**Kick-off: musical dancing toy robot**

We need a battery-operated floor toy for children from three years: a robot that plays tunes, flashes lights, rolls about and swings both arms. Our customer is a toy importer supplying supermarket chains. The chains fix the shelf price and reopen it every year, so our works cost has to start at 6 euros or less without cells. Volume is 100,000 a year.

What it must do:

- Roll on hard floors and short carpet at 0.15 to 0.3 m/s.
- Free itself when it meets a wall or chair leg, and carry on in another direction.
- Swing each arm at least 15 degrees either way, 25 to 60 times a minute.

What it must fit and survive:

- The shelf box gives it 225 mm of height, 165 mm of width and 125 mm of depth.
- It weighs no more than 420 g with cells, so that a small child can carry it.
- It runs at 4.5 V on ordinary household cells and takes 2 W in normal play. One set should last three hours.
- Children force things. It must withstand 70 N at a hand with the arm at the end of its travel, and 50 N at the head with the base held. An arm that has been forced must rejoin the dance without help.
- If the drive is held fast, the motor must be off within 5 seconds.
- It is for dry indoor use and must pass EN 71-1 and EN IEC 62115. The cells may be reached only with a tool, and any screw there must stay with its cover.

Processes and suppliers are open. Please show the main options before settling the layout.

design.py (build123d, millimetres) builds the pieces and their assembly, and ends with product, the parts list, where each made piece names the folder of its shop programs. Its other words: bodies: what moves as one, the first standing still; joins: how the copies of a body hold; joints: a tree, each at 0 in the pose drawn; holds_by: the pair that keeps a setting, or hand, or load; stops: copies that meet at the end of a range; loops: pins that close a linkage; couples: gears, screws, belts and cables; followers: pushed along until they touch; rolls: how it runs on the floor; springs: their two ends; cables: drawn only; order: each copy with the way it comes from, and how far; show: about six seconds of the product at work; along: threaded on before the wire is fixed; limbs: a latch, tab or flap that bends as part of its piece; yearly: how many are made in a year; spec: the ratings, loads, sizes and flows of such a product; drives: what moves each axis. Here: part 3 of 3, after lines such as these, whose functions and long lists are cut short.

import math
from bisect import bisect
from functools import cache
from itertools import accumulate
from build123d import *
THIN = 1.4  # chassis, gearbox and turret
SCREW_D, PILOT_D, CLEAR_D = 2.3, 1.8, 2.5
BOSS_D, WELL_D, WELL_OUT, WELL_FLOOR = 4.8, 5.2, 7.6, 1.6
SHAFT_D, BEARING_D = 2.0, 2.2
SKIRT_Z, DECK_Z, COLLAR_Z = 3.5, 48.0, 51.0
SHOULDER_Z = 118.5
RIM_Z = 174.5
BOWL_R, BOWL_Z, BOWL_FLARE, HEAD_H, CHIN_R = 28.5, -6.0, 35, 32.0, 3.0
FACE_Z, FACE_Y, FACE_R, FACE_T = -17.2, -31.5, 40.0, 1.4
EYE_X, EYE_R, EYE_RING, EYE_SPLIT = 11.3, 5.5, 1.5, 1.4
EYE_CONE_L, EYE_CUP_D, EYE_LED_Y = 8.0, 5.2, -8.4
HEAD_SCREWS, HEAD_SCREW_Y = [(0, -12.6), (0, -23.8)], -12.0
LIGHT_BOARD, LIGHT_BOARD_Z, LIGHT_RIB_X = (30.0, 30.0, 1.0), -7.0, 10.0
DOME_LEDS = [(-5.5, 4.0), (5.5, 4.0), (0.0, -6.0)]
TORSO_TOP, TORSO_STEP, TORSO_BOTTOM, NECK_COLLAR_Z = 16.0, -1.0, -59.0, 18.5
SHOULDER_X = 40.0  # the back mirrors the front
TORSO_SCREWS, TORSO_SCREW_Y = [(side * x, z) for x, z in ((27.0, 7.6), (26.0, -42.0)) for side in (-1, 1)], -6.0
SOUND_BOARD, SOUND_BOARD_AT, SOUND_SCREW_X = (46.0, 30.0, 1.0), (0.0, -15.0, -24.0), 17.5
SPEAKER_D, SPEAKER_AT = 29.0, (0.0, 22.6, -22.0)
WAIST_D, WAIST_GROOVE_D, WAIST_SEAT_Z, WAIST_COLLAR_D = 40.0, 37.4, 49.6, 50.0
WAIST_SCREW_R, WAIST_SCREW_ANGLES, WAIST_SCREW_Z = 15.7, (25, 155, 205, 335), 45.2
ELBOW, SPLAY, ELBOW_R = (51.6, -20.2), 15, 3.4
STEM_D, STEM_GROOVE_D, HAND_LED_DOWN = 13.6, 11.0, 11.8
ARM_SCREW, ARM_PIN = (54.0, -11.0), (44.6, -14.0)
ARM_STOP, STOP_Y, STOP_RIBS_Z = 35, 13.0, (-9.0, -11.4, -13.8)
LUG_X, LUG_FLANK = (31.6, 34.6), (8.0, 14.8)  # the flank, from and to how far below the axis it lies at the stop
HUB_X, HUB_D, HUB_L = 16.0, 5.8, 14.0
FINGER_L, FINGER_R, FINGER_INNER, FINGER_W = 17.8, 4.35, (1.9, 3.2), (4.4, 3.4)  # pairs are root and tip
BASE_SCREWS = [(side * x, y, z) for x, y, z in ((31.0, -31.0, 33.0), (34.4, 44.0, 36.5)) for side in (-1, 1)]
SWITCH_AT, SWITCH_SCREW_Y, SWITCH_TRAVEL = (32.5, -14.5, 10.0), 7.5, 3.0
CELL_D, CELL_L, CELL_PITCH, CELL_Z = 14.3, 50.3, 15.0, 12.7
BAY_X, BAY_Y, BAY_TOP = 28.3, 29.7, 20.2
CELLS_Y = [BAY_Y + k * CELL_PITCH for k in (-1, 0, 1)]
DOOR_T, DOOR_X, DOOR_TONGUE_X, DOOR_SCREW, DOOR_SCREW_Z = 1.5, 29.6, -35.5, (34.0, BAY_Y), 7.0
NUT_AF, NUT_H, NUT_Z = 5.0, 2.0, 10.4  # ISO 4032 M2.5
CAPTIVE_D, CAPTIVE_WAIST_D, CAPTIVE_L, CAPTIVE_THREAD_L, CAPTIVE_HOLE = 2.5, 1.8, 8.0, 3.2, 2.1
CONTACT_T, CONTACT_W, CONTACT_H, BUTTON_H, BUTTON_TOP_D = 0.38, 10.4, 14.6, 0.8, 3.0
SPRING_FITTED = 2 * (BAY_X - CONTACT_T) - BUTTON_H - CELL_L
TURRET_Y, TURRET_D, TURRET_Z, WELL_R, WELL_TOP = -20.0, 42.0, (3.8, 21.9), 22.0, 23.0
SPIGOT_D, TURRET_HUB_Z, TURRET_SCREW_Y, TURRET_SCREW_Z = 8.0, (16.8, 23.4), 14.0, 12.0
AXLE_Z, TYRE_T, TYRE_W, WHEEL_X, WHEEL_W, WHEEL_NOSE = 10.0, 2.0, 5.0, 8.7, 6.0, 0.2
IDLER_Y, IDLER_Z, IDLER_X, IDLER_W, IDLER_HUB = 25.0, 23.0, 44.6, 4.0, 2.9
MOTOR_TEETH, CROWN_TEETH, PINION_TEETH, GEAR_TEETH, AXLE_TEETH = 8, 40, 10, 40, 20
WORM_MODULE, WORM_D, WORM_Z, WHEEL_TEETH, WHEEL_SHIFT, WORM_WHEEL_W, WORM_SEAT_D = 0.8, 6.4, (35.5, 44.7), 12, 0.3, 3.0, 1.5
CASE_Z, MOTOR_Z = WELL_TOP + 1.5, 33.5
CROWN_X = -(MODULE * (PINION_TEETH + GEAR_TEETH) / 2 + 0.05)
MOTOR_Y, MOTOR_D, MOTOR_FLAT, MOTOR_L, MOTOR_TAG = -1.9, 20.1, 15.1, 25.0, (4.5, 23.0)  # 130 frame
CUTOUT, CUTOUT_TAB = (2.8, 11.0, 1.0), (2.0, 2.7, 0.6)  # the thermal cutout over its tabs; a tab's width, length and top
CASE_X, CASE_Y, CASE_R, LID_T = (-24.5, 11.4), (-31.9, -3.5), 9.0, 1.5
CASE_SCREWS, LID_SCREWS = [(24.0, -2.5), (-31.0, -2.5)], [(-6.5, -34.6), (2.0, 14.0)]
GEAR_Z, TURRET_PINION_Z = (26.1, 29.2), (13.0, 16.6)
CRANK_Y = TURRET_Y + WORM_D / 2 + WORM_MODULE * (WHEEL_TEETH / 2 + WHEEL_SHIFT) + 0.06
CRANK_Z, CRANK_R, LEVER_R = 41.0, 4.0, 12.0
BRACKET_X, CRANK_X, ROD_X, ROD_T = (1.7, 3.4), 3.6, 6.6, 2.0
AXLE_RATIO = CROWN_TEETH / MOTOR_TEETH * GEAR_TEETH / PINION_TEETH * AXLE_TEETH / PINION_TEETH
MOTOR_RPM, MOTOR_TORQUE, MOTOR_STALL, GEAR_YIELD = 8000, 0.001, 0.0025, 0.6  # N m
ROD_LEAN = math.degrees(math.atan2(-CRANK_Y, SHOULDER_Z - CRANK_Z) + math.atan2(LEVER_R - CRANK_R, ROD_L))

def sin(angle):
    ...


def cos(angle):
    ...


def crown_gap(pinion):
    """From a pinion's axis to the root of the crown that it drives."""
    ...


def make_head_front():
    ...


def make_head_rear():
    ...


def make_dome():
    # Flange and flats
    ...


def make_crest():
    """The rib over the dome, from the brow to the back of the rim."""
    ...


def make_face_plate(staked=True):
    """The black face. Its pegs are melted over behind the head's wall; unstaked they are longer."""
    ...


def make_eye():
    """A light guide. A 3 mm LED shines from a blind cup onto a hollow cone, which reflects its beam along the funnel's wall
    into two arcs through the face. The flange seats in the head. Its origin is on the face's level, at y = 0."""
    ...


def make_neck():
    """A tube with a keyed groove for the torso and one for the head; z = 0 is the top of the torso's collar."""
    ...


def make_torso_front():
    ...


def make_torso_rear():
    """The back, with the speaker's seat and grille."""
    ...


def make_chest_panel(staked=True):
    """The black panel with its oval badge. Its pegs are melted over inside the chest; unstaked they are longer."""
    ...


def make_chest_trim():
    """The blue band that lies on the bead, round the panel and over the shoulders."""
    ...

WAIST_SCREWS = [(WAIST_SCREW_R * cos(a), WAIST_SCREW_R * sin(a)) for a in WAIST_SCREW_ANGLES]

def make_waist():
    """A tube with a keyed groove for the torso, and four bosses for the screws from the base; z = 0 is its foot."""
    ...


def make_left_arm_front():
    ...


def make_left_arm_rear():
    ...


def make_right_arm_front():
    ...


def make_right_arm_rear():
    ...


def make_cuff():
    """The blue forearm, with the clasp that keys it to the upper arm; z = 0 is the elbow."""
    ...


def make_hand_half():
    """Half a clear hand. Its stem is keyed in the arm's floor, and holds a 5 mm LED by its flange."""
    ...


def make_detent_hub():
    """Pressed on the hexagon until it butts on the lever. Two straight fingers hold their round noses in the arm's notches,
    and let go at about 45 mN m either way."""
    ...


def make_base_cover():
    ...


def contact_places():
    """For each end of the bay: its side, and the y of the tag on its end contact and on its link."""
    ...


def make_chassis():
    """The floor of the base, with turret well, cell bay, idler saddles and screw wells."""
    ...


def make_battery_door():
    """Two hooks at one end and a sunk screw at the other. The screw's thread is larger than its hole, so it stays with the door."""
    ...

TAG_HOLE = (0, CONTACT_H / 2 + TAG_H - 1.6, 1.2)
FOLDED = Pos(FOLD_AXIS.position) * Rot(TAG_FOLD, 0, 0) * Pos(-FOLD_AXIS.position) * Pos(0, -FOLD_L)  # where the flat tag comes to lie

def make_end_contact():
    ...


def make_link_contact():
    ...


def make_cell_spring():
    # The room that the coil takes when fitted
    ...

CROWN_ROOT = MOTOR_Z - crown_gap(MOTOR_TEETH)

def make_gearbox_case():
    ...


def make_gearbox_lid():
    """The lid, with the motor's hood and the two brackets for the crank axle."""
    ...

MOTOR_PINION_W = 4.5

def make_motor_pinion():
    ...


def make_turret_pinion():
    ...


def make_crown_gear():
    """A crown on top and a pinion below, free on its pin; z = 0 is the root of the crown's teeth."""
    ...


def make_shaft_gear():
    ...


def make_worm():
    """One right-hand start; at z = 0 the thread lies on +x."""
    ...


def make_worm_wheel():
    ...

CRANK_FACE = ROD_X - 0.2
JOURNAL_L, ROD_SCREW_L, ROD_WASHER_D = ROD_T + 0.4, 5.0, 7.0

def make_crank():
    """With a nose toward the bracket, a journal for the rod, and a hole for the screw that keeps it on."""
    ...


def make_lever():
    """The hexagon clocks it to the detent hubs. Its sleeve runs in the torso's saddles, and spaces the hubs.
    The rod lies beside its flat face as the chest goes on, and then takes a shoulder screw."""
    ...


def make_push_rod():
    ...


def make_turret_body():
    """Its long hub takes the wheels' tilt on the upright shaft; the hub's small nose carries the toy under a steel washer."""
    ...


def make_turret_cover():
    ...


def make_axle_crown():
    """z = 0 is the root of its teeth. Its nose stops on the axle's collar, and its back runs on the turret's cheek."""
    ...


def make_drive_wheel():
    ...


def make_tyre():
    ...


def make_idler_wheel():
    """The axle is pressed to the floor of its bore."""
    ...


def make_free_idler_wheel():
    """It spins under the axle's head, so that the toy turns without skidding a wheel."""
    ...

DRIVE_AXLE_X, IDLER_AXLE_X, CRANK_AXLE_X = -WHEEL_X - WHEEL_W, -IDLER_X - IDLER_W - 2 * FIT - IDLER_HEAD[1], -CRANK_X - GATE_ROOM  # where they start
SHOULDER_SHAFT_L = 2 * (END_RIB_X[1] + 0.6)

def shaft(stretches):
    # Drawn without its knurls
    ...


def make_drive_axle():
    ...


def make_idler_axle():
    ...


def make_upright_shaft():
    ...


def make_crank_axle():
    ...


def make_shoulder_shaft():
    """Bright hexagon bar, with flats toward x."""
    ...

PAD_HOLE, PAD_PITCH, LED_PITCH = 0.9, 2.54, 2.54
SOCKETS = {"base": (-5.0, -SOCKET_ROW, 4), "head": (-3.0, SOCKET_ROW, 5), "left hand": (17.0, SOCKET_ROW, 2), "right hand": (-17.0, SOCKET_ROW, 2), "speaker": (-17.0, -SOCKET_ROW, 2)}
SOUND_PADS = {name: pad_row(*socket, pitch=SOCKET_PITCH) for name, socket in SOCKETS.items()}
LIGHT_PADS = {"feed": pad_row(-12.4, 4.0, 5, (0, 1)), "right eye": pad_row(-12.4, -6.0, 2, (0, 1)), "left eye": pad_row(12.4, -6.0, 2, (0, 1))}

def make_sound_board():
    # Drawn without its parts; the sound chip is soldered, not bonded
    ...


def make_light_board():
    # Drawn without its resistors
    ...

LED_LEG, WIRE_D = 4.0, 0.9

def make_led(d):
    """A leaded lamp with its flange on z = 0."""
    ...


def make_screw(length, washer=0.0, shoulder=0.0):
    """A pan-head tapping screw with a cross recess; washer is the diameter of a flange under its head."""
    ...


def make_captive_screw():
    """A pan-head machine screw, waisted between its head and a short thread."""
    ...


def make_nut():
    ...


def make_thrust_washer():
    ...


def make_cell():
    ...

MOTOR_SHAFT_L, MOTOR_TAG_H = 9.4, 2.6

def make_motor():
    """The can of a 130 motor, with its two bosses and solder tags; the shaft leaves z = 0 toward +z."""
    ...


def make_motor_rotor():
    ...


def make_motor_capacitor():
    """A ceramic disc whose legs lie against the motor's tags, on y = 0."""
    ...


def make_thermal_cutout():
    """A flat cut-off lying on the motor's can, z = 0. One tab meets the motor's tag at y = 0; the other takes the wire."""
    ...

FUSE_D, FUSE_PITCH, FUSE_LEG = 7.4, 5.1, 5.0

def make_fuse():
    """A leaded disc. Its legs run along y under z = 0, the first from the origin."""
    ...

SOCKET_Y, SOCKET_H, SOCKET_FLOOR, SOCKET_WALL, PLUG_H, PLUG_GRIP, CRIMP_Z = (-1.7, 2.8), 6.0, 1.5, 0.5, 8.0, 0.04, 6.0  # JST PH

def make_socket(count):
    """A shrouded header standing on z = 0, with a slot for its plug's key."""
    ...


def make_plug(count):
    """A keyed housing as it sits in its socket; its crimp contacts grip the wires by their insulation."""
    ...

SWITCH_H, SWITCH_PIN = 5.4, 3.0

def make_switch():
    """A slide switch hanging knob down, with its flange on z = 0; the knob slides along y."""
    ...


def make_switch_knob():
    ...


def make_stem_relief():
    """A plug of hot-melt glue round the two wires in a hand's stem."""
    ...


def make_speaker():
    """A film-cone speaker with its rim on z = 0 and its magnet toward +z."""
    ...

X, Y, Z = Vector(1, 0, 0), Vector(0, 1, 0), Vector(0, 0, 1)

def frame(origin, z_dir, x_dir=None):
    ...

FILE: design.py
TORSO, HEAD, TURRET = Pos(0, 0, SHOULDER_Z), Pos(0, 0, RIM_Z), Pos(0, TURRET_Y, 0)
FOREARMS = [TORSO * frame((side * ELBOW[0], 0, ELBOW[1]), (-side * sin(SPLAY), 0, cos(SPLAY)), (cos(SPLAY), 0, side * sin(SPLAY))) for side in (1, -1)]
HAND_LED = Pos(0, 0, -HAND_LED_DOWN) * Rot(0, 0, 90) * Rot(180, 0, 0)
EYES = [HEAD * Pos(0, 0, FACE_Z) * Rot(0, turn, 0) * Pos(EYE_X, 0, 0) for turn in (0, 180)]
EYE_LED = frame((0, EYE_LED_Y, 0), -Y, X)
MOTOR = frame((CROWN_X, MOTOR_Y, MOTOR_Z), -Y, X)
CUTOUT_AT = Pos(CROWN_X + MOTOR_TAG[0], MOTOR_Y + MOTOR_TAG[1] - 0.15, MOTOR_Z + MOTOR_FLAT / 2)
SOUND = TORSO * frame(SOUND_BOARD_AT, -Y, X)  # its copper faces the chest, its sockets the open back
PLUGS = {name: SOUND * Pos(x, y) * Rot(180, 0, 0) for name, (x, y, _) in SOCKETS.items()}
SMALL_PLUGS = [PLUGS[name] for name in ("left hand", "right hand", "speaker")]
LIGHT = HEAD * Pos(0, 0, LIGHT_BOARD_Z)
SPEAKER = TORSO * frame(SPEAKER_AT, -Y, X)
ROD_WAY, ARM_WAY = Vector(0, sin(ROD_LEAN), cos(ROD_LEAN)), Vector(0, cos(ROD_LEAN), -sin(ROD_LEAN))
CRANK_PIN = Vector(ROD_X, CRANK_Y, CRANK_Z) + ARM_WAY * CRANK_R
LEVER_PIN = Vector(ROD_X, 0, SHOULDER_Z) + ARM_WAY * LEVER_R
WORM_TURN = 90 - 360 * ((CRANK_Z - WORM_Z[0]) / (math.pi * WORM_MODULE) - 0.5)
CELL_WAYS = (1, -1, 1)  # where each cell's plus points along x
CONTACT_Z = BAY_TOP - 0.05 - CONTACT_H / 2
CONTACT_FACE = BAY_X - CONTACT_T
END_CONTACTS = [frame((side * BAY_X, y, CONTACT_Z), -side * X, -side * Y) for side, y, _ in contact_places()]
FUSE = END_CONTACTS[0] * FOLDED * Pos(0, TAG_HOLE[1] - 1.4)


def spot(place, *point):
    return tuple((place * Pos(*point)).position)


def wire(colour, *points):
    """A stranded wire, 28 AWG; points are places on the frame, or (body, place)."""
    points = [p if isinstance(p[0], str) else ("frame", p) for p in points]
    places = [Vector(p) for _, p in points]
    ways = [((b - p).normalized() if b != p else Vector()) + ((p - a).normalized() if a != p else Vector()) for a, p, b in zip(places[:1] + places, places, places[1:] + places[-1:])]
    return {"d": WIRE_D, "finish": f"{colour} plastic", "through": [[body, tuple(p), tuple(w.normalized())] for (body, _), p, w in zip(points, places, ways)]}


def plug_way(name, k):
    """A wire's crimp in its plug, and a point just outside."""
    return [spot(SOUND, *SOUND_PADS[name][k], -z) for z in (CRIMP_Z, PLUG_H + 1.5)]


def light_pad(name, k):
    return [spot(LIGHT, *LIGHT_PADS[name][k], z) for z in (0, -2.5)]


def riser(k):
    """One of the four lanes from the base's plug down through the waist, beside the rod."""
    way = plug_way("base", k)
    x, y, z = way[-1]
    return [*way, (x, y + 5, z - 2.5), (x, 5.0, DECK_Z + 20), (x, 8.5, DECK_Z + 3)]


def harness():
    sx, sy, sz = SWITCH_AT
    pin_z = sz + SWITCH_H + 2.6
    plus, minus = spot(FUSE, FUSE_PITCH, 0.5, -0.5), spot(END_CONTACTS[1] * FOLDED, 0, TAG_HOLE[1] + 1, 0)
    wires = [
        wire("red", plus, (plus[0] + 1, plus[1] - 1, 28), (sx, 1, 32), (sx, sy + SWITCH_PIN + 1, 25), (sx, sy + SWITCH_PIN, pin_z)),
        wire("red", *riser(3), (3, 8.5, 43.5), (13, 5, 39.5), (28, -4, 37), (sx, sy, 27), (sx, sy, pin_z)),
        wire("black", *riser(0), (-10, 11, 45), (-15, 13, 44.4), (-23, 17, 44.4), (-27.5, 30, 40), (minus[0], minus[1] - 1, 31), minus),
    ]
    for k, (side, colour) in enumerate(((-1, "blue"), (1, "orange"))):
        tag = spot(MOTOR, side * MOTOR_TAG[0], MOTOR_FLAT / 2 + MOTOR_TAG_H - 0.3, 0.15 - MOTOR_TAG[1])
        # Blue goes to the motor's tag, orange to the thermal cutout before the other tag.
        end = [(-6.2, 10.8, 45.5), spot(CUTOUT_AT, 0, 1.3 - CUTOUT[1], CUTOUT_TAB[2])] if k else [(-8.5, 12.5, 45.2), (tag[0] + 1.5, tag[1] - 4, 44), tag]
        wires.append(wire(colour, *riser(1 + k), *end))
        tag, way = spot(SPEAKER, side * 3, -10.2, 4.4), plug_way("speaker", k)
        # The speaker's lead lies in a loop, long enough to be plugged in with the back held off.
        loop = [(x + 2 * k, y, z + k) for x, y, z in ((-21, 0, 86), (-26, 3, 93), (-25, 9, 98), (-21, 14, 91), (-18, 13, 79), (-13, 10, 72))]
        slack = [*loop, (-6 + 3 * k, 10, 75 + k), (tag[0], tag[1] - 5, tag[2] - 3.5)]
        wires.append(wire("white", *way, *slack, tag))
    for k, colour in enumerate(("red", "blue", "orange", "green", "black")):
        way, (_, y) = plug_way("head", k), LIGHT_PADS["feed"][k]
        x = way[0][0]
        lane = [(x, 1.5, SHOULDER_Z - 9), (x, 5.5, SHOULDER_Z), (-6.4, 1.2 * k - 2.4, SHOULDER_Z + 19), (-6.4, 1.2 * k - 2.4, RIM_Z - 26), (-10.0, 0.8 * y, RIM_Z - 16)]
        wires.append(wire(colour, *way, *lane, *light_pad("feed", k)[::-1]))
    for side, name, eye, forearm in zip((1, -1), ("left", "right"), EYES, FOREARMS):
        for k, (way, colour) in enumerate(((1, "red"), (-1, "black"))):
            leg = spot(eye * EYE_LED, way * LED_PITCH / 2, 0, -LED_LEG)
            wires.append(wire(colour, leg, (leg[0], leg[1] + 1.5, leg[2] + 5), light_pad(f"{name} eye", k)[0]))
            # A hand's wires lie under the shaft, between the detent's fingers, and drop into the arm before its track.
            arm, y = f"{name} arm", way * 0.5
            slack = [(side * 19 - way, 0.5, SHOULDER_Z - 15.5), (side * 23.5, 3 + y, SHOULDER_Z - 14), (side * 26.5, y + 1, SHOULDER_Z - 7.5)]
            inside = [(side * x, y, SHOULDER_Z + z) for x, z in ((LUG_X[0], -3.3), (38.0, -2.6), (40.7, -2.7), (43.0, -3.7), (44.2, -5.9), (44.7, -8.2), (46.1, -10.2), (48.4, -12.3))]
            stem = [spot(forearm, 0, way * LED_PITCH / 2, z) for z in (3.5, -1.2, LED_LEG - HAND_LED_DOWN)]
            wires.append(wire(colour, *plug_way(f"{name} hand", k), *slack, *[(arm, p) for p in inside + stem]))
    return wires


if __name__ == "__main__":
    eye, cuff, hand_half, detent_hub = make_eye(), make_cuff(), make_hand_half(), make_detent_hub()
    drive_wheel, tyre = make_drive_wheel(), make_tyre()
    end_contact, link_contact, cell_spring, cell = make_end_contact(), make_link_contact(), make_cell_spring(), make_cell()
    long_screw, short_screw, big_led, small_led = make_screw(8), make_screw(6), make_led(5), make_led(3)
    waist_screw, stem_relief, small_socket, small_plug = make_screw(10), make_stem_relief(), make_socket(2), make_plug(2)
    dome_leds = [LIGHT * Pos(x, y, LED_LEG - 0.8) for x, y in DOME_LEDS]
    assembly = Compound(children=[
        make_chassis(),  # Chassis-1
        make_base_cover(),  # Base cover-1
        make_battery_door(),  # Battery door-1
        Pos(*DOOR_SCREW, NUT_Z) * make_nut(),  # Door nut-1
        *[place * end_contact for place in END_CONTACTS],  # End contact
        FUSE * make_fuse(),  # Fuse-1
        *[frame((side * BAY_X, y, CONTACT_Z), -side * X, -side * Y) * link_contact for side, _, y in contact_places()],  # Link contact
        *[frame((-way * CONTACT_FACE, y, CONTACT_Z), way * X) * cell_spring for way, y in zip(CELL_WAYS, CELLS_Y)],  # Cell spring
        *[frame((way * (SPRING_FITTED - CONTACT_FACE), y, CELL_Z), way * X) * cell for way, y in zip(CELL_WAYS, CELLS_Y)],  # Cell
        Pos(SWITCH_AT) * make_switch(),  # Switch-1
        Pos(SWITCH_AT) * Pos(0, SWITCH_TRAVEL / 2) * make_switch_knob(),  # Switch knob-1
        frame((IDLER_AXLE_X, IDLER_Y, IDLER_Z), X) * make_idler_axle(),  # Idler axle-1
        frame((IDLER_X, IDLER_Y, IDLER_Z), X) * make_idler_wheel(),  # Idler wheel-1
        frame((-IDLER_X, IDLER_Y, IDLER_Z), -X) * make_free_idler_wheel(),  # Free idler wheel-1
        TURRET * make_turret_body(),  # Turret body-1
        TURRET * make_turret_cover(),  # Turret cover-1
        TURRET * Pos(0, 0, TURRET_HUB_Z[1]) * make_thrust_washer(),  # Thrust washer-1
        frame((DRIVE_AXLE_X, TURRET_Y, AXLE_Z), X) * make_drive_axle(),  # Drive axle-1
        frame((-crown_gap(PINION_TEETH), TURRET_Y, AXLE_Z), X, Z) * Rot(0, 0, 180 / AXLE_TEETH) * make_axle_crown(),  # Axle crown-1
        *[frame((side * WHEEL_X, TURRET_Y, AXLE_Z), side * X) * drive_wheel for side in (1, -1)],  # Drive wheel
        *[frame((side * (WHEEL_X + WHEEL_W - TYRE_W), TURRET_Y, AXLE_Z), side * X) * tyre for side in (1, -1)],  # Tyre
        TURRET * Pos(0, 0, TURRET_PINION_Z[0]) * make_upright_shaft(),  # Upright shaft-1
        TURRET * frame((0, 0, TURRET_PINION_Z[1]), -Z, X) * make_turret_pinion(),  # Turret pinion-1
        TURRET * Pos(0, 0, GEAR_Z[0]) * make_shaft_gear(),  # Shaft gear-1
        TURRET * Pos(0, 0, WORM_Z[0]) * Rot(0, 0, WORM_TURN) * make_worm(),  # Worm-1
        make_gearbox_case(),  # Gearbox case-1
        make_gearbox_lid(),  # Gearbox lid-1
        Pos(CROWN_X, TURRET_Y, CASE_Z + 0.05) * shaft([(SHAFT_D, 10)]),  # Crown pin-1
        Pos(CROWN_X, TURRET_Y, CROWN_ROOT) * Rot(0, 0, 180 / PINION_TEETH) * make_crown_gear(),  # Crown gear-1
        MOTOR * make_motor(),  # Motor-1
        MOTOR * make_motor_rotor(),  # Motor rotor-1
        MOTOR * Pos(0, 0, MOTOR_SHAFT_L - MOTOR_PINION_W) * Rot(0, 0, 180 / MOTOR_TEETH) * make_motor_pinion(),  # Motor pinion-1
        Pos(CROWN_X, MOTOR_Y + MOTOR_TAG[1] + 0.15, MOTOR_Z + MOTOR_FLAT / 2 + MOTOR_TAG_H - 0.4) * make_motor_capacitor(),  # Motor capacitor-1
        CUTOUT_AT * make_thermal_cutout(),  # Thermal cutout-1
        frame((CRANK_AXLE_X, CRANK_Y, CRANK_Z), X) * make_crank_axle(),  # Crank axle-1
        frame((0, CRANK_Y, CRANK_Z), X, Y) * make_worm_wheel(),  # Worm wheel-1
        frame((CRANK_FACE, CRANK_Y, CRANK_Z), X, ARM_WAY) * make_crank(),  # Crank-1
        frame(CRANK_PIN, X, ROD_WAY) * make_push_rod(),  # Push rod-1
        frame((CRANK_FACE, 0, SHOULDER_Z), X, ARM_WAY) * make_lever(),  # Lever-1
        frame(CRANK_PIN + X * (ROD_T + 0.2), X) * make_screw(ROD_SCREW_L, ROD_WASHER_D),  # Rod screw-1
        frame(LEVER_PIN + X * (ROD_T + 0.2), X) * make_screw(ROD_SCREW_L, ROD_WASHER_D, JOURNAL_L),  # Lever screw-1

        TORSO * frame((-SHOULDER_SHAFT_L / 2, 0, 0), X, Y) * make_shoulder_shaft(),  # Shoulder shaft-1
        *[TORSO * frame((side * HUB_X, 0, 0), side * X, Y) * detent_hub for side in (1, -1)],  # Detent hub
        Pos(0, 0, WAIST_SEAT_Z) * make_waist(),  # Waist-1
        TORSO * make_torso_front(),  # Torso front-1
        TORSO * make_torso_rear(),  # Torso rear-1
        TORSO * make_chest_panel(),  # Chest panel-1
        TORSO * make_chest_trim(),  # Chest trim-1
        SOUND * make_sound_board(),  # Sound board-1
        PLUGS["base"] * make_socket(4),  # Base socket-1
        PLUGS["base"] * make_plug(4),  # Base plug-1
        PLUGS["head"] * make_socket(5),  # Head socket-1
        PLUGS["head"] * make_plug(5),  # Head plug-1
        *[place * small_socket for place in SMALL_PLUGS],  # Small socket
        *[place * small_plug for place in SMALL_PLUGS],  # Small plug
        SPEAKER * make_speaker(),  # Speaker-1
        TORSO * make_left_arm_front(),  # Left arm front-1
        TORSO * make_left_arm_rear(),  # Left arm rear-1
        TORSO * make_right_arm_front(),  # Right arm front-1
        TORSO * make_right_arm_rear(),  # Right arm rear-1
        *[place * cuff for place in FOREARMS],  # Cuff
        *[place * Rot(0, 0, turn) * hand_half for place in FOREARMS for turn in (0, 180)],  # Hand half
        *[place * HAND_LED * big_led for place in FOREARMS],  # Hand LED
        *[place * Rot(0, 0, 90) * stem_relief for place in FOREARMS],  # Stem strain relief
        TORSO * Pos(0, 0, NECK_COLLAR_Z) * make_neck(),  # Neck-1
        HEAD * make_head_front(),  # Head front-1
        HEAD * make_head_rear(),  # Head rear-1
        HEAD * make_dome(),  # Dome-1
        HEAD * make_crest(),  # Crest-1
        HEAD * make_face_plate(),  # Face-1
        *[place * eye for place in EYES],  # Eye
        *[place * EYE_LED * small_led for place in EYES],  # Eye LED
        LIGHT * make_light_board(),  # Light board-1
        dome_leds[0] * big_led,  # Red LED-1
        dome_leds[1] * big_led,  # Green LED-1
        dome_leds[2] * big_led,  # Blue LED-1
        *[TURRET * frame((0, side * TURRET_SCREW_Y, TURRET_SCREW_Z - WELL_FLOOR), -Z) * long_screw for side in (1, -1)],  # Turret screw
        *[Pos(x, y, CASE_Z + THIN) * long_screw for x, y in CASE_SCREWS],  # Case screw
        *[Pos(x, y, MOTOR_Z + LID_T) * long_screw for x, y in LID_SCREWS],  # Lid screw
        *[Pos(SWITCH_AT) * Pos(0, side * SWITCH_SCREW_Y, 0.5) * short_screw for side in (1, -1)],  # Switch screw
        *[frame((x, y, z - WELL_FLOOR), -Z) * long_screw for x, y, z in BASE_SCREWS],  # Base screw
        *[frame((x, y, WAIST_SCREW_Z), -Z) * waist_screw for x, y in WAIST_SCREWS],  # Waist screw
        frame((*DOOR_SCREW, DOOR_SCREW_Z - WELL_FLOOR), -Z) * make_captive_screw(),  # Door screw-1
        *[SOUND * frame((side * SOUND_SCREW_X, 0, 0), -Z) * short_screw for side in (1, -1)],  # Board screw
        *[TORSO * frame((x, TORSO_SCREW_Y + WELL_FLOOR, z), Y) * long_screw for x, z in TORSO_SCREWS],  # Torso screw
        *[TORSO * frame((side * ARM_SCREW[0], WELL_FLOOR, ARM_SCREW[1]), Y) * long_screw for side in (1, -1)],  # Arm screw
        *[HEAD * frame((x, HEAD_SCREW_Y + WELL_FLOOR, z), Y) * long_screw for x, z in HEAD_SCREWS],  # Head screw
    ])


def copies(name, count):
    return [f"{name}-{k + 1}" for k in range(count)]


def made(name, material, finish, **more):
    return {name: {"folder": name.lower().replace(" ", "_"), "material": material, "finish": finish, **more}}


def unit(name, material, finish, grams, **more):
    return {"bought": name, "material": material, "finish": finish, "grams": grams, **more}


def put(what, way=None, travel=30, **more):
    return {"put": what if isinstance(what, list) else [what], **({"from": tuple(way), "travel": travel} if way else {}), **more}


def hinge(name, on, moves, at, axis, **more):
    return {"name": name, "type": "hinge", "on": on, "moves": moves, "at": tuple(at), "axis": tuple(axis), **more}


def hand_steps(k, name):
    """An arm's front shell, laid into its socket, and the hand in its cuff."""
    up = FOREARMS[k - 1].z_axis.direction
    hand = {"group": f"{name} hand", "steps": [put(f"Hand half-{2 * k - 1}"), put(f"Hand LED-{k}", Y), put(f"Hand half-{2 * k}", Y), put(f"Stem strain relief-{k}", in_place="poured"), put(f"Cuff-{k}", up)]}
    return [put(f"{name.title()} arm front-1", Y), hand, put(f"@{name} hand", Y)]


WHITE, BLUE, GEAR, STEEL = "#f1eef6 plastic", "#1c62c9 paint", "#efe9d6 plastic", "zinc steel"
POM, WIRE = "acetal (POM)", "cold-heading steel C10C"
MOTOR_NAME = "DC motor, 130 frame with knurled shaft, 4.5 V 0.45 A 8000 rpm 1 mN m"
SWITCH_NAME = "slide switch with flange, holes 15 apart, 1 A 30 V"
SHOULDER_AT = (0, 0, SHOULDER_Z)
SOCKET_COPIES = ["Base socket-1", "Head socket-1", *copies("Small socket", 3)]
LEAF_ROOT = HUB_L + FINGER_L / 4
LEAVES = [(f"{name.lower()} {half} leaf", k, side, way, f"{name} arm {half}-1") for k, side, name in ((1, 1, "Left"), (2, -1, "Right")) for way, half in ((-1, "front"), (1, "rear"))]

product = {
    "name": "Max Robot 9881 musical dancing toy robot",
    "yearly": 100000,
    "pieces": {
        **{k: v for name in ("Head front", "Head rear", "Neck", "Waist", "Base cover", "Chassis", "Battery door", "Turret body", "Turret cover") for k, v in made(name, "ABS", WHITE).items()},
        **{k: v for name in ("Torso front", "Torso rear", "Left arm front", "Left arm rear", "Right arm front", "Right arm rear") for k, v in made(name, "PC", WHITE).items()},
        **made("Dome", "PC", "#181213 clear"),
        **made("Crest", "ABS", BLUE),
        **made("Face", "ABS", "#17151a plastic", set=True),
        **made("Eye", "PC", "#d4c81e plastic"),
        **made("Chest panel", "ABS", "#17151a plastic", set=True),
        **made("Chest trim", "ABS", BLUE),
        **made("Cuff", "ABS", BLUE),
        **made("Hand half", "PC", "clear"),
        **made("Gearbox case", "ABS", "#7fa6d6 plastic"),
        **made("Gearbox lid", "ABS", "#7fa6d6 plastic"),
        **{k: v for name in ("Crown gear", "Axle crown", "Worm", "Crank", "Lever") for k, v in made(name, POM, GEAR).items()},
        **{k: v for name in ("Motor pinion", "Shaft gear", "Turret pinion", "Worm wheel", "Push rod") for k, v in made(name, "PA6", GEAR).items()},
        **made("Detent hub", POM, GEAR),
        **made("Drive wheel", "PP", WHITE),
        **made("Idler wheel", "PP", WHITE),
        **made("Free idler wheel", "PP", WHITE),
        **made("Tyre", "TPE", "black rubber"),
        **{k: v for name in ("Drive axle", "Idler axle", "Upright shaft", "Crank axle") for k, v in made(name, WIRE, STEEL).items()},
        **made("Shoulder shaft", "mild steel S235", STEEL),
        **made("End contact", "steel DC01", "nickel", set=True),
        **made("Link contact", "steel DC01", "nickel", set=True),
        **made("Cell spring", "spring steel", "nickel"),
        **made("Sound board", "FR4", "green plastic"),
        **made("Light board", "FR4", "green plastic"),
        "Cell": {"bought": "CELL AA"},
        "Crown pin": {"bought": "ISO2338 2x10"},
        "Thrust washer": {"bought": "ISO7089 M2.5"},
        "Door nut": {"bought": "ISO4032 M2.5"},
        "Door screw": unit("captive pan-head screw M2.5 x 8, waisted", "steel", STEEL, 0.35, threads=[{"male": True, "d": CAPTIVE_D, "pitch": 0.45, "from": [0, 0, CAPTIVE_THREAD_L - CAPTIVE_L], "to": [0, 0, -CAPTIVE_L]}]),
        "Fuse": unit("resettable PTC fuse, leaded, holds 0.75 A, trips at 1.5 A, 16 V", "epoxy", "#d9a521 plastic", 0.3),
        **{f"{name} socket": unit(f"connector header JST B{count}B-PH-K, 2 A", "PA6", "white plastic", 0.06 * count) for name, count in (("Base", 4), ("Head", 5), ("Small", 2))},
        **{f"{name} plug": unit(f"connector plug JST PHR-{count} with crimp contacts, 2 A", "PA6", "white plastic", 0.05 * count) for name, count in (("Base", 4), ("Head", 5), ("Small", 2))},
        "Motor": unit(MOTOR_NAME, "steel", STEEL, 11),
        "Motor rotor": unit(MOTOR_NAME, "steel", "copper", 6),
        "Motor capacitor": unit("ceramic disc capacitor 100 nF 50 V", "ceramic", "#c8862d plastic", 0.2),
        "Thermal cutout": unit("flat resettable thermal cut-off 11 x 2.8 x 1, 2 A, switching temperature by test", "epoxy", "black plastic", 0.1),
        "Switch": unit(SWITCH_NAME, "steel", STEEL, 1.2),
        "Switch knob": unit(SWITCH_NAME, "PA6", "black plastic", 0.2),
        "Speaker": unit("film-cone speaker 29 mm 8 ohm 0.25 W", "steel", STEEL, 7),
        "Stem strain relief": unit("hot-melt glue (EVA resin)", "EVA resin", "#e8e4d4 plastic", 0.15),
        "Hand LED": unit("LED 5 mm colour-changing 3.2 V 20 mA", "epoxy", "clear", 0.3),
        "Eye LED": unit("LED 3 mm yellow 60 deg 2 V 20 mA", "epoxy", "#e6d21e clear", 0.15),
        **{f"{colour} LED": unit(f"LED 5 mm {colour.lower()} 20 mA", "epoxy", f"{colour.lower()} clear", 0.3) for colour in ("Red", "Green", "Blue")},
        **{f"{name} screw": {"bought": "TAPPING 2.3x8"} for name in ("Turret", "Case", "Lid", "Base", "Torso", "Arm", "Head")},
        "Waist screw": {"bought": "TAPPING 2.3x10"},
        **{f"{name} screw": {"bought": "TAPPING 2.3x6"} for name in ("Switch", "Board")},
        "Rod screw": unit("washer-head tapping screw PWA 2.3 x 5", "steel", STEEL, 0.35, threads=[{"male": True, "d": SCREW_D, "pitch": -1.0, "from": [0, 0, 0], "to": [0, 0, -ROD_SCREW_L]}]),
        "Lever screw": unit("washer-head shoulder tapping screw 2.3 x 5, shoulder 4.6 x 2.4", "steel", STEEL, 0.6, threads=[{"male": True, "d": SCREW_D, "pitch": -1.0, "from": [0, 0, -JOURNAL_L], "to": [0, 0, -JOURNAL_L - ROD_SCREW_L]}]),
    },
    "bodies": {
        "frame": ["Chassis-1"],
        "knob": ["Switch knob-1"],
        "idlers": ["Idler axle-1", "Idler wheel-1"],
        "free idler": ["Free idler wheel-1"],
        "turret": ["Turret body-1", "Turret cover-1", *copies("Turret screw", 2)],
        "wheels": ["Drive axle-1", "Axle crown-1", *copies("Drive wheel", 2), *copies("Tyre", 2)],
        "upright": ["Upright shaft-1", "Turret pinion-1", "Shaft gear-1", "Worm-1"],
        "crown": ["Crown gear-1"],
        "rotor": ["Motor rotor-1", "Motor pinion-1"],
        "crank": ["Crank axle-1", "Worm wheel-1", "Crank-1", "Rod screw-1"],
        "rod": ["Push rod-1"],
        "shoulders": ["Shoulder shaft-1", "Lever-1", "Lever screw-1", *copies("Detent hub", 2)],
        **{f"{name.lower()} arm": [f"{name} arm front-1", f"{name} arm rear-1", f"Cuff-{k}", f"Hand half-{2 * k - 1}", f"Hand half-{2 * k}", f"Hand LED-{k}", f"Stem strain relief-{k}", f"Arm screw-{k}"] for k, name in ((1, "Left"), (2, "Right"))},
    },
    "joins": [
        ["Idler wheel-1", "Idler axle-1", "press"],
        ["Door nut-1", "Chassis-1", "press"],
        *[[hub, "Drive axle-1", "press"] for hub in ("Axle crown-1", *copies("Drive wheel", 2))],
        *[[f"Tyre-{k}", f"Drive wheel-{k}", "press"] for k in (1, 2)],  # stretched on by 3%
        *[[hub, "Upright shaft-1", "press"] for hub in ("Turret pinion-1", "Shaft gear-1", "Worm-1")],
        *[[hub, "Crank axle-1", "press"] for hub in ("Worm wheel-1", "Crank-1")],
        *[[hub, "Shoulder shaft-1", "press"] for hub in ("Lever-1", *copies("Detent hub", 2))],
        ["Motor pinion-1", "Motor rotor-1", "press"],
        ["Motor capacitor-1", "Motor-1", "solder"],
        ["Thermal cutout-1", "Motor-1", "solder"],
        ["Fuse-1", "End contact-1", "solder"],
        ["Cell spring-1", "Link contact-2", "solder"],
        ["Cell spring-2", "Link contact-1", "solder"],
        ["Cell spring-3", "End contact-2", "solder"],
        ["Chest panel-1", "Torso front-1", "stake"],
        ["Face-1", "Head front-1", "stake"],
        ["Chest trim-1", "Torso front-1", "glue"],
        ["Crest-1", "Dome-1", "glue"],
        ["Speaker-1", "Torso rear-1", "glue"],
        *[[f"Eye-{k}", "Head front-1", "glue"] for k in (1, 2)],
        *[[f"Eye LED-{k}", f"Eye-{k}", "glue"] for k in (1, 2)],
        *[[f"Hand half-{k}", f"Hand half-{k + 1}", "glue"] for k in (1, 3)],
        *[[f"Hand LED-{k}", f"Hand half-{2 * k - 1}", "glue"] for k in (1, 2)],
        *[[f"Stem strain relief-{k}", f"Hand half-{2 * k - 1}", "glue"] for k in (1, 2)],
        *[[socket, "Sound board-1", "solder"] for socket in SOCKET_COPIES],
        *[[socket.replace("socket", "plug"), socket, "press"] for socket in SOCKET_COPIES],
        *[[f"{colour} LED-1", "Light board-1", "solder"] for colour in ("Red", "Green", "Blue")],
    ],
    "joints": [
        hinge("turret", "frame", "turret", (0, TURRET_Y, WELL_TOP), Z, holds_by="load"),
        hinge("drive axle", "turret", "wheels", (0, TURRET_Y, AXLE_Z), X),
        hinge("idler axle", "frame", "idlers", (0, IDLER_Y, IDLER_Z), X),
        hinge("free idler", "frame", "free idler", (-IDLER_X, IDLER_Y, IDLER_Z), X),
        hinge("upright shaft", "frame", "upright", (0, TURRET_Y, CASE_Z), Z),
        hinge("crown gear", "frame", "crown", (CROWN_X, TURRET_Y, CROWN_ROOT), Z),
        hinge("motor", "frame", "rotor", (CROWN_X, MOTOR_Y, MOTOR_Z), Y),
        hinge("crank", "frame", "crank", (0, CRANK_Y, CRANK_Z), X),
        hinge("rod", "crank", "rod", CRANK_PIN, X),
        hinge("shoulders", "frame", "shoulders", SHOULDER_AT, X),
        # The stops are on the torso: an arm's 35 degrees count from hanging down, wherever the shaft stands
        *[hinge(f"{name.lower()} detent", "shoulders", f"{name.lower()} arm", (side * SHOULDER_X, 0, SHOULDER_Z), X, range=[-ARM_STOP, ARM_STOP], holds_by=[f"Detent hub-{k}", f"{name} arm front-1"]) for k, side, name in ((1, 1, "Left"), (2, -1, "Right"))],
        {"name": "switch", "type": "slide", "on": "frame", "moves": "knob", "at": SWITCH_AT, "axis": tuple(Y), "range": [-SWITCH_TRAVEL, 0], "holds_by": ["Switch knob-1", "Switch-1"]},
    ],
    "stops": [
        *[{"joint": f"{name.lower()} detent", "at": at, "between": [f"{name} arm {half}-1", f"Torso {half}-1"]} for name in ("Left", "Right") for at, half in ((-ARM_STOP, "front"), (ARM_STOP, "rear"))],
        *[{"joint": "switch", "at": at, "between": ["Switch knob-1", "Switch-1"]} for at in (-SWITCH_TRAVEL, 0)],
    ],
    "limbs": [
        {
            "name": leaf,
            "of": f"Detent hub-{k}",
            "box": [[x, y, z] for x, y, z in zip(sorted((way * 1, way * 7)), (-3, 3), (LEAF_ROOT, HUB_L + FINGER_L + 0.1))],
            "at": (side * (HUB_X + LEAF_ROOT), way * (FINGER_R + FINGER_INNER[0]) / 2, SHOULDER_Z),
            "axis": tuple(-side * way * Z),
            "range": [0, 7],
        }
        for leaf, k, side, way, _ in LEAVES
    ],
    "followers": [{"joint": leaf, "between": [leaf, shell], "toward": -1} for leaf, *_, shell in LEAVES],
    "springs": [
        {"copy": f"Cell spring-{k}", "from": ["frame", (-way * CONTACT_FACE, y, CONTACT_Z)], "to": ["frame", (way * (SPRING_FITTED - CONTACT_FACE), y, CONTACT_Z)]}
        for k, (way, y) in enumerate(zip(CELL_WAYS, CELLS_Y), start=1)
    ],
    "loops": [{"between": ["rod", "shoulders"], "at": tuple(LEVER_PIN), "axis": tuple(X)}],
    "couples": [
        # A differential: upright shaft = turret + 2 x drive axle, so the motor swings the turret when the toy meets a wall.
        {"follows": "upright shaft", "drive": "drive axle", "ratio": AXLE_TEETH / PINION_TEETH, "between": ["Turret pinion-1", "Axle crown-1"]},
        {"follows": "crown gear", "drive": "upright shaft", "ratio": -GEAR_TEETH / PINION_TEETH, "between": ["Crown gear-1", "Shaft gear-1"]},
        {"follows": "motor", "drive": "crown gear", "ratio": CROWN_TEETH / MOTOR_TEETH, "between": ["Motor pinion-1", "Crown gear-1"]},
        {"follows": "crank", "drive": "upright shaft", "ratio": 1 / WHEEL_TEETH, "between": ["Worm wheel-1", "Worm-1"]},
    ],
    # At the motor's rated load. Rolling freely it runs a third faster, 0.27 m/s. Shafts run in greased bores.
    "drives": [{"joint": "drive axle", "by": ["Motor-1", "Motor rotor-1"], "rated": MOTOR_TORQUE * AXLE_RATIO * GEAR_YIELD, "peak": MOTOR_STALL * AXLE_RATIO * GEAR_YIELD, "speed": 6 * MOTOR_RPM / AXLE_RATIO}],
    "rolls": {"along": [0, -1, 0], "wheels": [["drive axle", "Tyre-1"], ["idler axle", "Idler wheel-1"], ["free idler", "Free idler wheel-1"]], "driven_by": "drive axle"},
    # One rail: 4.5 V from three AA cells, 0.4 A running, 0.6 A at the motor's rated load. Plus goes from the end contact through
    # the resettable fuse on its tag (0.75 A hold, against shorts) and the slide switch, the only stop, and up the waist to the
    # base's plug on the sound board, where transistor Q2 blocks reversed cells; minus comes back the same way.
    # Motor, 0.25 A rolling, 0.45 A rated, 0.7 A stalled on the sagging rail: transistor Q1, orange and blue wires in the same plug.
    # The orange one passes the thermal cutout on the motor's can, which opens without the chip.
    # A stall is too little for the fuse, so the sound chip reads the motor's shunt: 1.4% of the rail rolling, 2.5% at rated load,
    # and 4% stalled however old the cells are. After 2 s above 3% it stops the motor until the toy is switched off and on.
    # Speaker: the chip's bridge, white wires. Dome LEDs, 13 mA each: one output of the chip a colour, five wires through the neck;
    # the light board feeds the eyes, 16 mA each. Hand LEDs, 10 mA each: steady power through a resistor each, so that they cycle
    # their colours, two wires through each trunnion. Every lead ends in a keyed plug. There are no other sensors, brakes or encoders.
    "cables": harness(),
    "order": [
        put("Chassis-1"),
        {"group": "plus link", "steps": [put("Link contact-1"), put("Cell spring-2", -X)]},
        put("@plus link", -Z),
        {"group": "minus link", "steps": [put("Link contact-2"), put("Cell spring-1", X)]},
        put("@minus link", -Z),
        {"group": "minus end", "steps": [put("End contact-2"), put("Cell spring-3", X)]},
        put("@minus end", -Z),
        put("End contact-1", -Z),
        put(["Fuse-1", "Door nut-1"], Z),
        put(["Switch-1", "Switch knob-1"], Z),
        put(copies("Switch screw", 2), Z),
        {"group": "idlers", "steps": [put("Idler axle-1"), put("Free idler wheel-1", X, 110), put("Idler wheel-1", X)]},
        put("@idlers", Z, 40),
        put("Gearbox case-1", Z),
        put(copies("Case screw", 2), Z),
        {"group": "turret", "steps": [
            put("Turret body-1"),
            {"group": "upright", "steps": [put("Upright shaft-1"), put("Turret pinion-1", -Z)]},
            put("@upright", -Z, 45),
            put("Thrust washer-1", Z),
        ]},
        put("@turret", -Z, 50),  # still open below: an anvil backs the shaft while gear and worm are pressed on
        put("Shaft gear-1", Z),
        put("Crown pin-1", Z),
        put("Crown gear-1", Z),
        {"group": "motor", "steps": [put(["Motor-1", "Motor rotor-1"]), put("Motor pinion-1", -Y)]},
        put("@motor", Z),
        put("Gearbox lid-1", Z),
        put(copies("Lid screw", 2), Z),
        put("Motor capacitor-1", Z),
        put("Thermal cutout-1", Z),
        put("Worm-1", Z),
        {"group": "wheels", "steps": [put("Drive axle-1"), put("Axle crown-1", -X), put("Drive wheel-1", X), put("Drive wheel-2", -X), put("Tyre-1", X), put("Tyre-2", -X)]},
        put("@wheels", -Z),
        put("Turret cover-1", -Z),
        put(copies("Turret screw", 2), -Z),
        put("Worm wheel-1", path=[[0, 2.1, 0], [0, 0, 20]]),
        {"group": "crank", "steps": [put("Crank axle-1"), put("Crank-1", X)]},
        put("@crank", X),  # against an anvil behind the far bracket
        put("Push rod-1", X),
        put("Rod screw-1", X),
        {"group": "cover", "steps": [put("Base cover-1"), put("Waist-1", Z), put(copies("Waist screw", 4), -Z, 50)]},
        put("@cover", path=[[0, 0, 40], [0, 10, 80]]),
        put(copies("Base screw", 4), -Z),
        {"group": "shoulders", "steps": [put("Shoulder shaft-1"), put("Lever-1", X, 75), put("Detent hub-1", X, 45), put("Detent hub-2", -X, 45)]},
        {"group": "head", "steps": [
            put("Head front-1"),
            put("Face-1", -Y),
            put(copies("Eye", 2), Y),
            put(copies("Eye LED", 2), Y),
            {"group": "lights", "steps": [put("Light board-1"), put(["Red LED-1", "Green LED-1", "Blue LED-1"], Z)]},
            {"group": "dome", "steps": [put("Dome-1"), put("Crest-1", Z)]},
            put(["@lights", "@dome"], Y, 60),
            put("Neck-1", Y),
            put("Head rear-1", Y, 50),
            put(copies("Head screw", 2), Y, 50),
        ]},
        {"group": "board", "steps": [put("Sound board-1"), put(SOCKET_COPIES, Y)]},
        {"group": "chest", "steps": [  # the front shell lies face down, and everything is laid into it
            put("Torso front-1"),
            put("Chest panel-1", -Y),
            put("Chest trim-1", -Y),
            put("@board", Y),
            put(copies("Board screw", 2), Y),
            *hand_steps(1, "left"),
            *hand_steps(2, "right"),
            put(copies("Small plug", 2), Y),
            put("@shoulders", Y),
            put("@head", Y, 40),
            put("Head plug-1", Y, 8),
        ]},
        put("@chest", -Y, 70),  # it stays face down, and the closed base is laid into it by its waist
        put("Lever screw-1", X, 60),
        put(["Left arm rear-1", "Right arm rear-1"], Y),
        put(copies("Arm screw", 2), Y),
        put("Base plug-1", Y),
        {"group": "back", "steps": [put("Torso rear-1"), put("Speaker-1", -Y)]},
        put("Small plug-3", Y),
        put("@back", Y, 40),
        put(copies("Torso screw", 4), Y, 45),
        put(copies("Cell", 3), -Z),
        put("Battery door-1", path=[[2.6 * cos(20), 0, -2.6 * sin(20)], [0, 0, -20]], turn={"at": [DOOR_TONGUE_X, BAY_Y, SKIRT_Z], "axis": tuple(Y), "angle": 20}),
        put("Door screw-1", -Z),
    ],
    "show": [
        {"light": True, "seconds": 0.5},
        {"move": {"drive axle": 2160}, "seconds": 2.2, "steady": True},
        {"move": {"turret": 360}, "seconds": 1.2},
        {"move": {"drive axle": 4320}, "seconds": 2.2, "steady": True},
    ],
    "spec": {
        "size": [146, 112, 200],
        "grams": 330,
        "volts": 4.5,
        "watts": 2,
        "loads": [  # a child's abuse: an arm forced against its stop, the head pushed with the base held
            {"joint": "left detent", "newtons": 70},
            {"on": "Head front-1", "newtons": 50, "way": [0, 1, 0], "at": [0, -BOWL_R, RIM_Z]},
        ],
    },
}
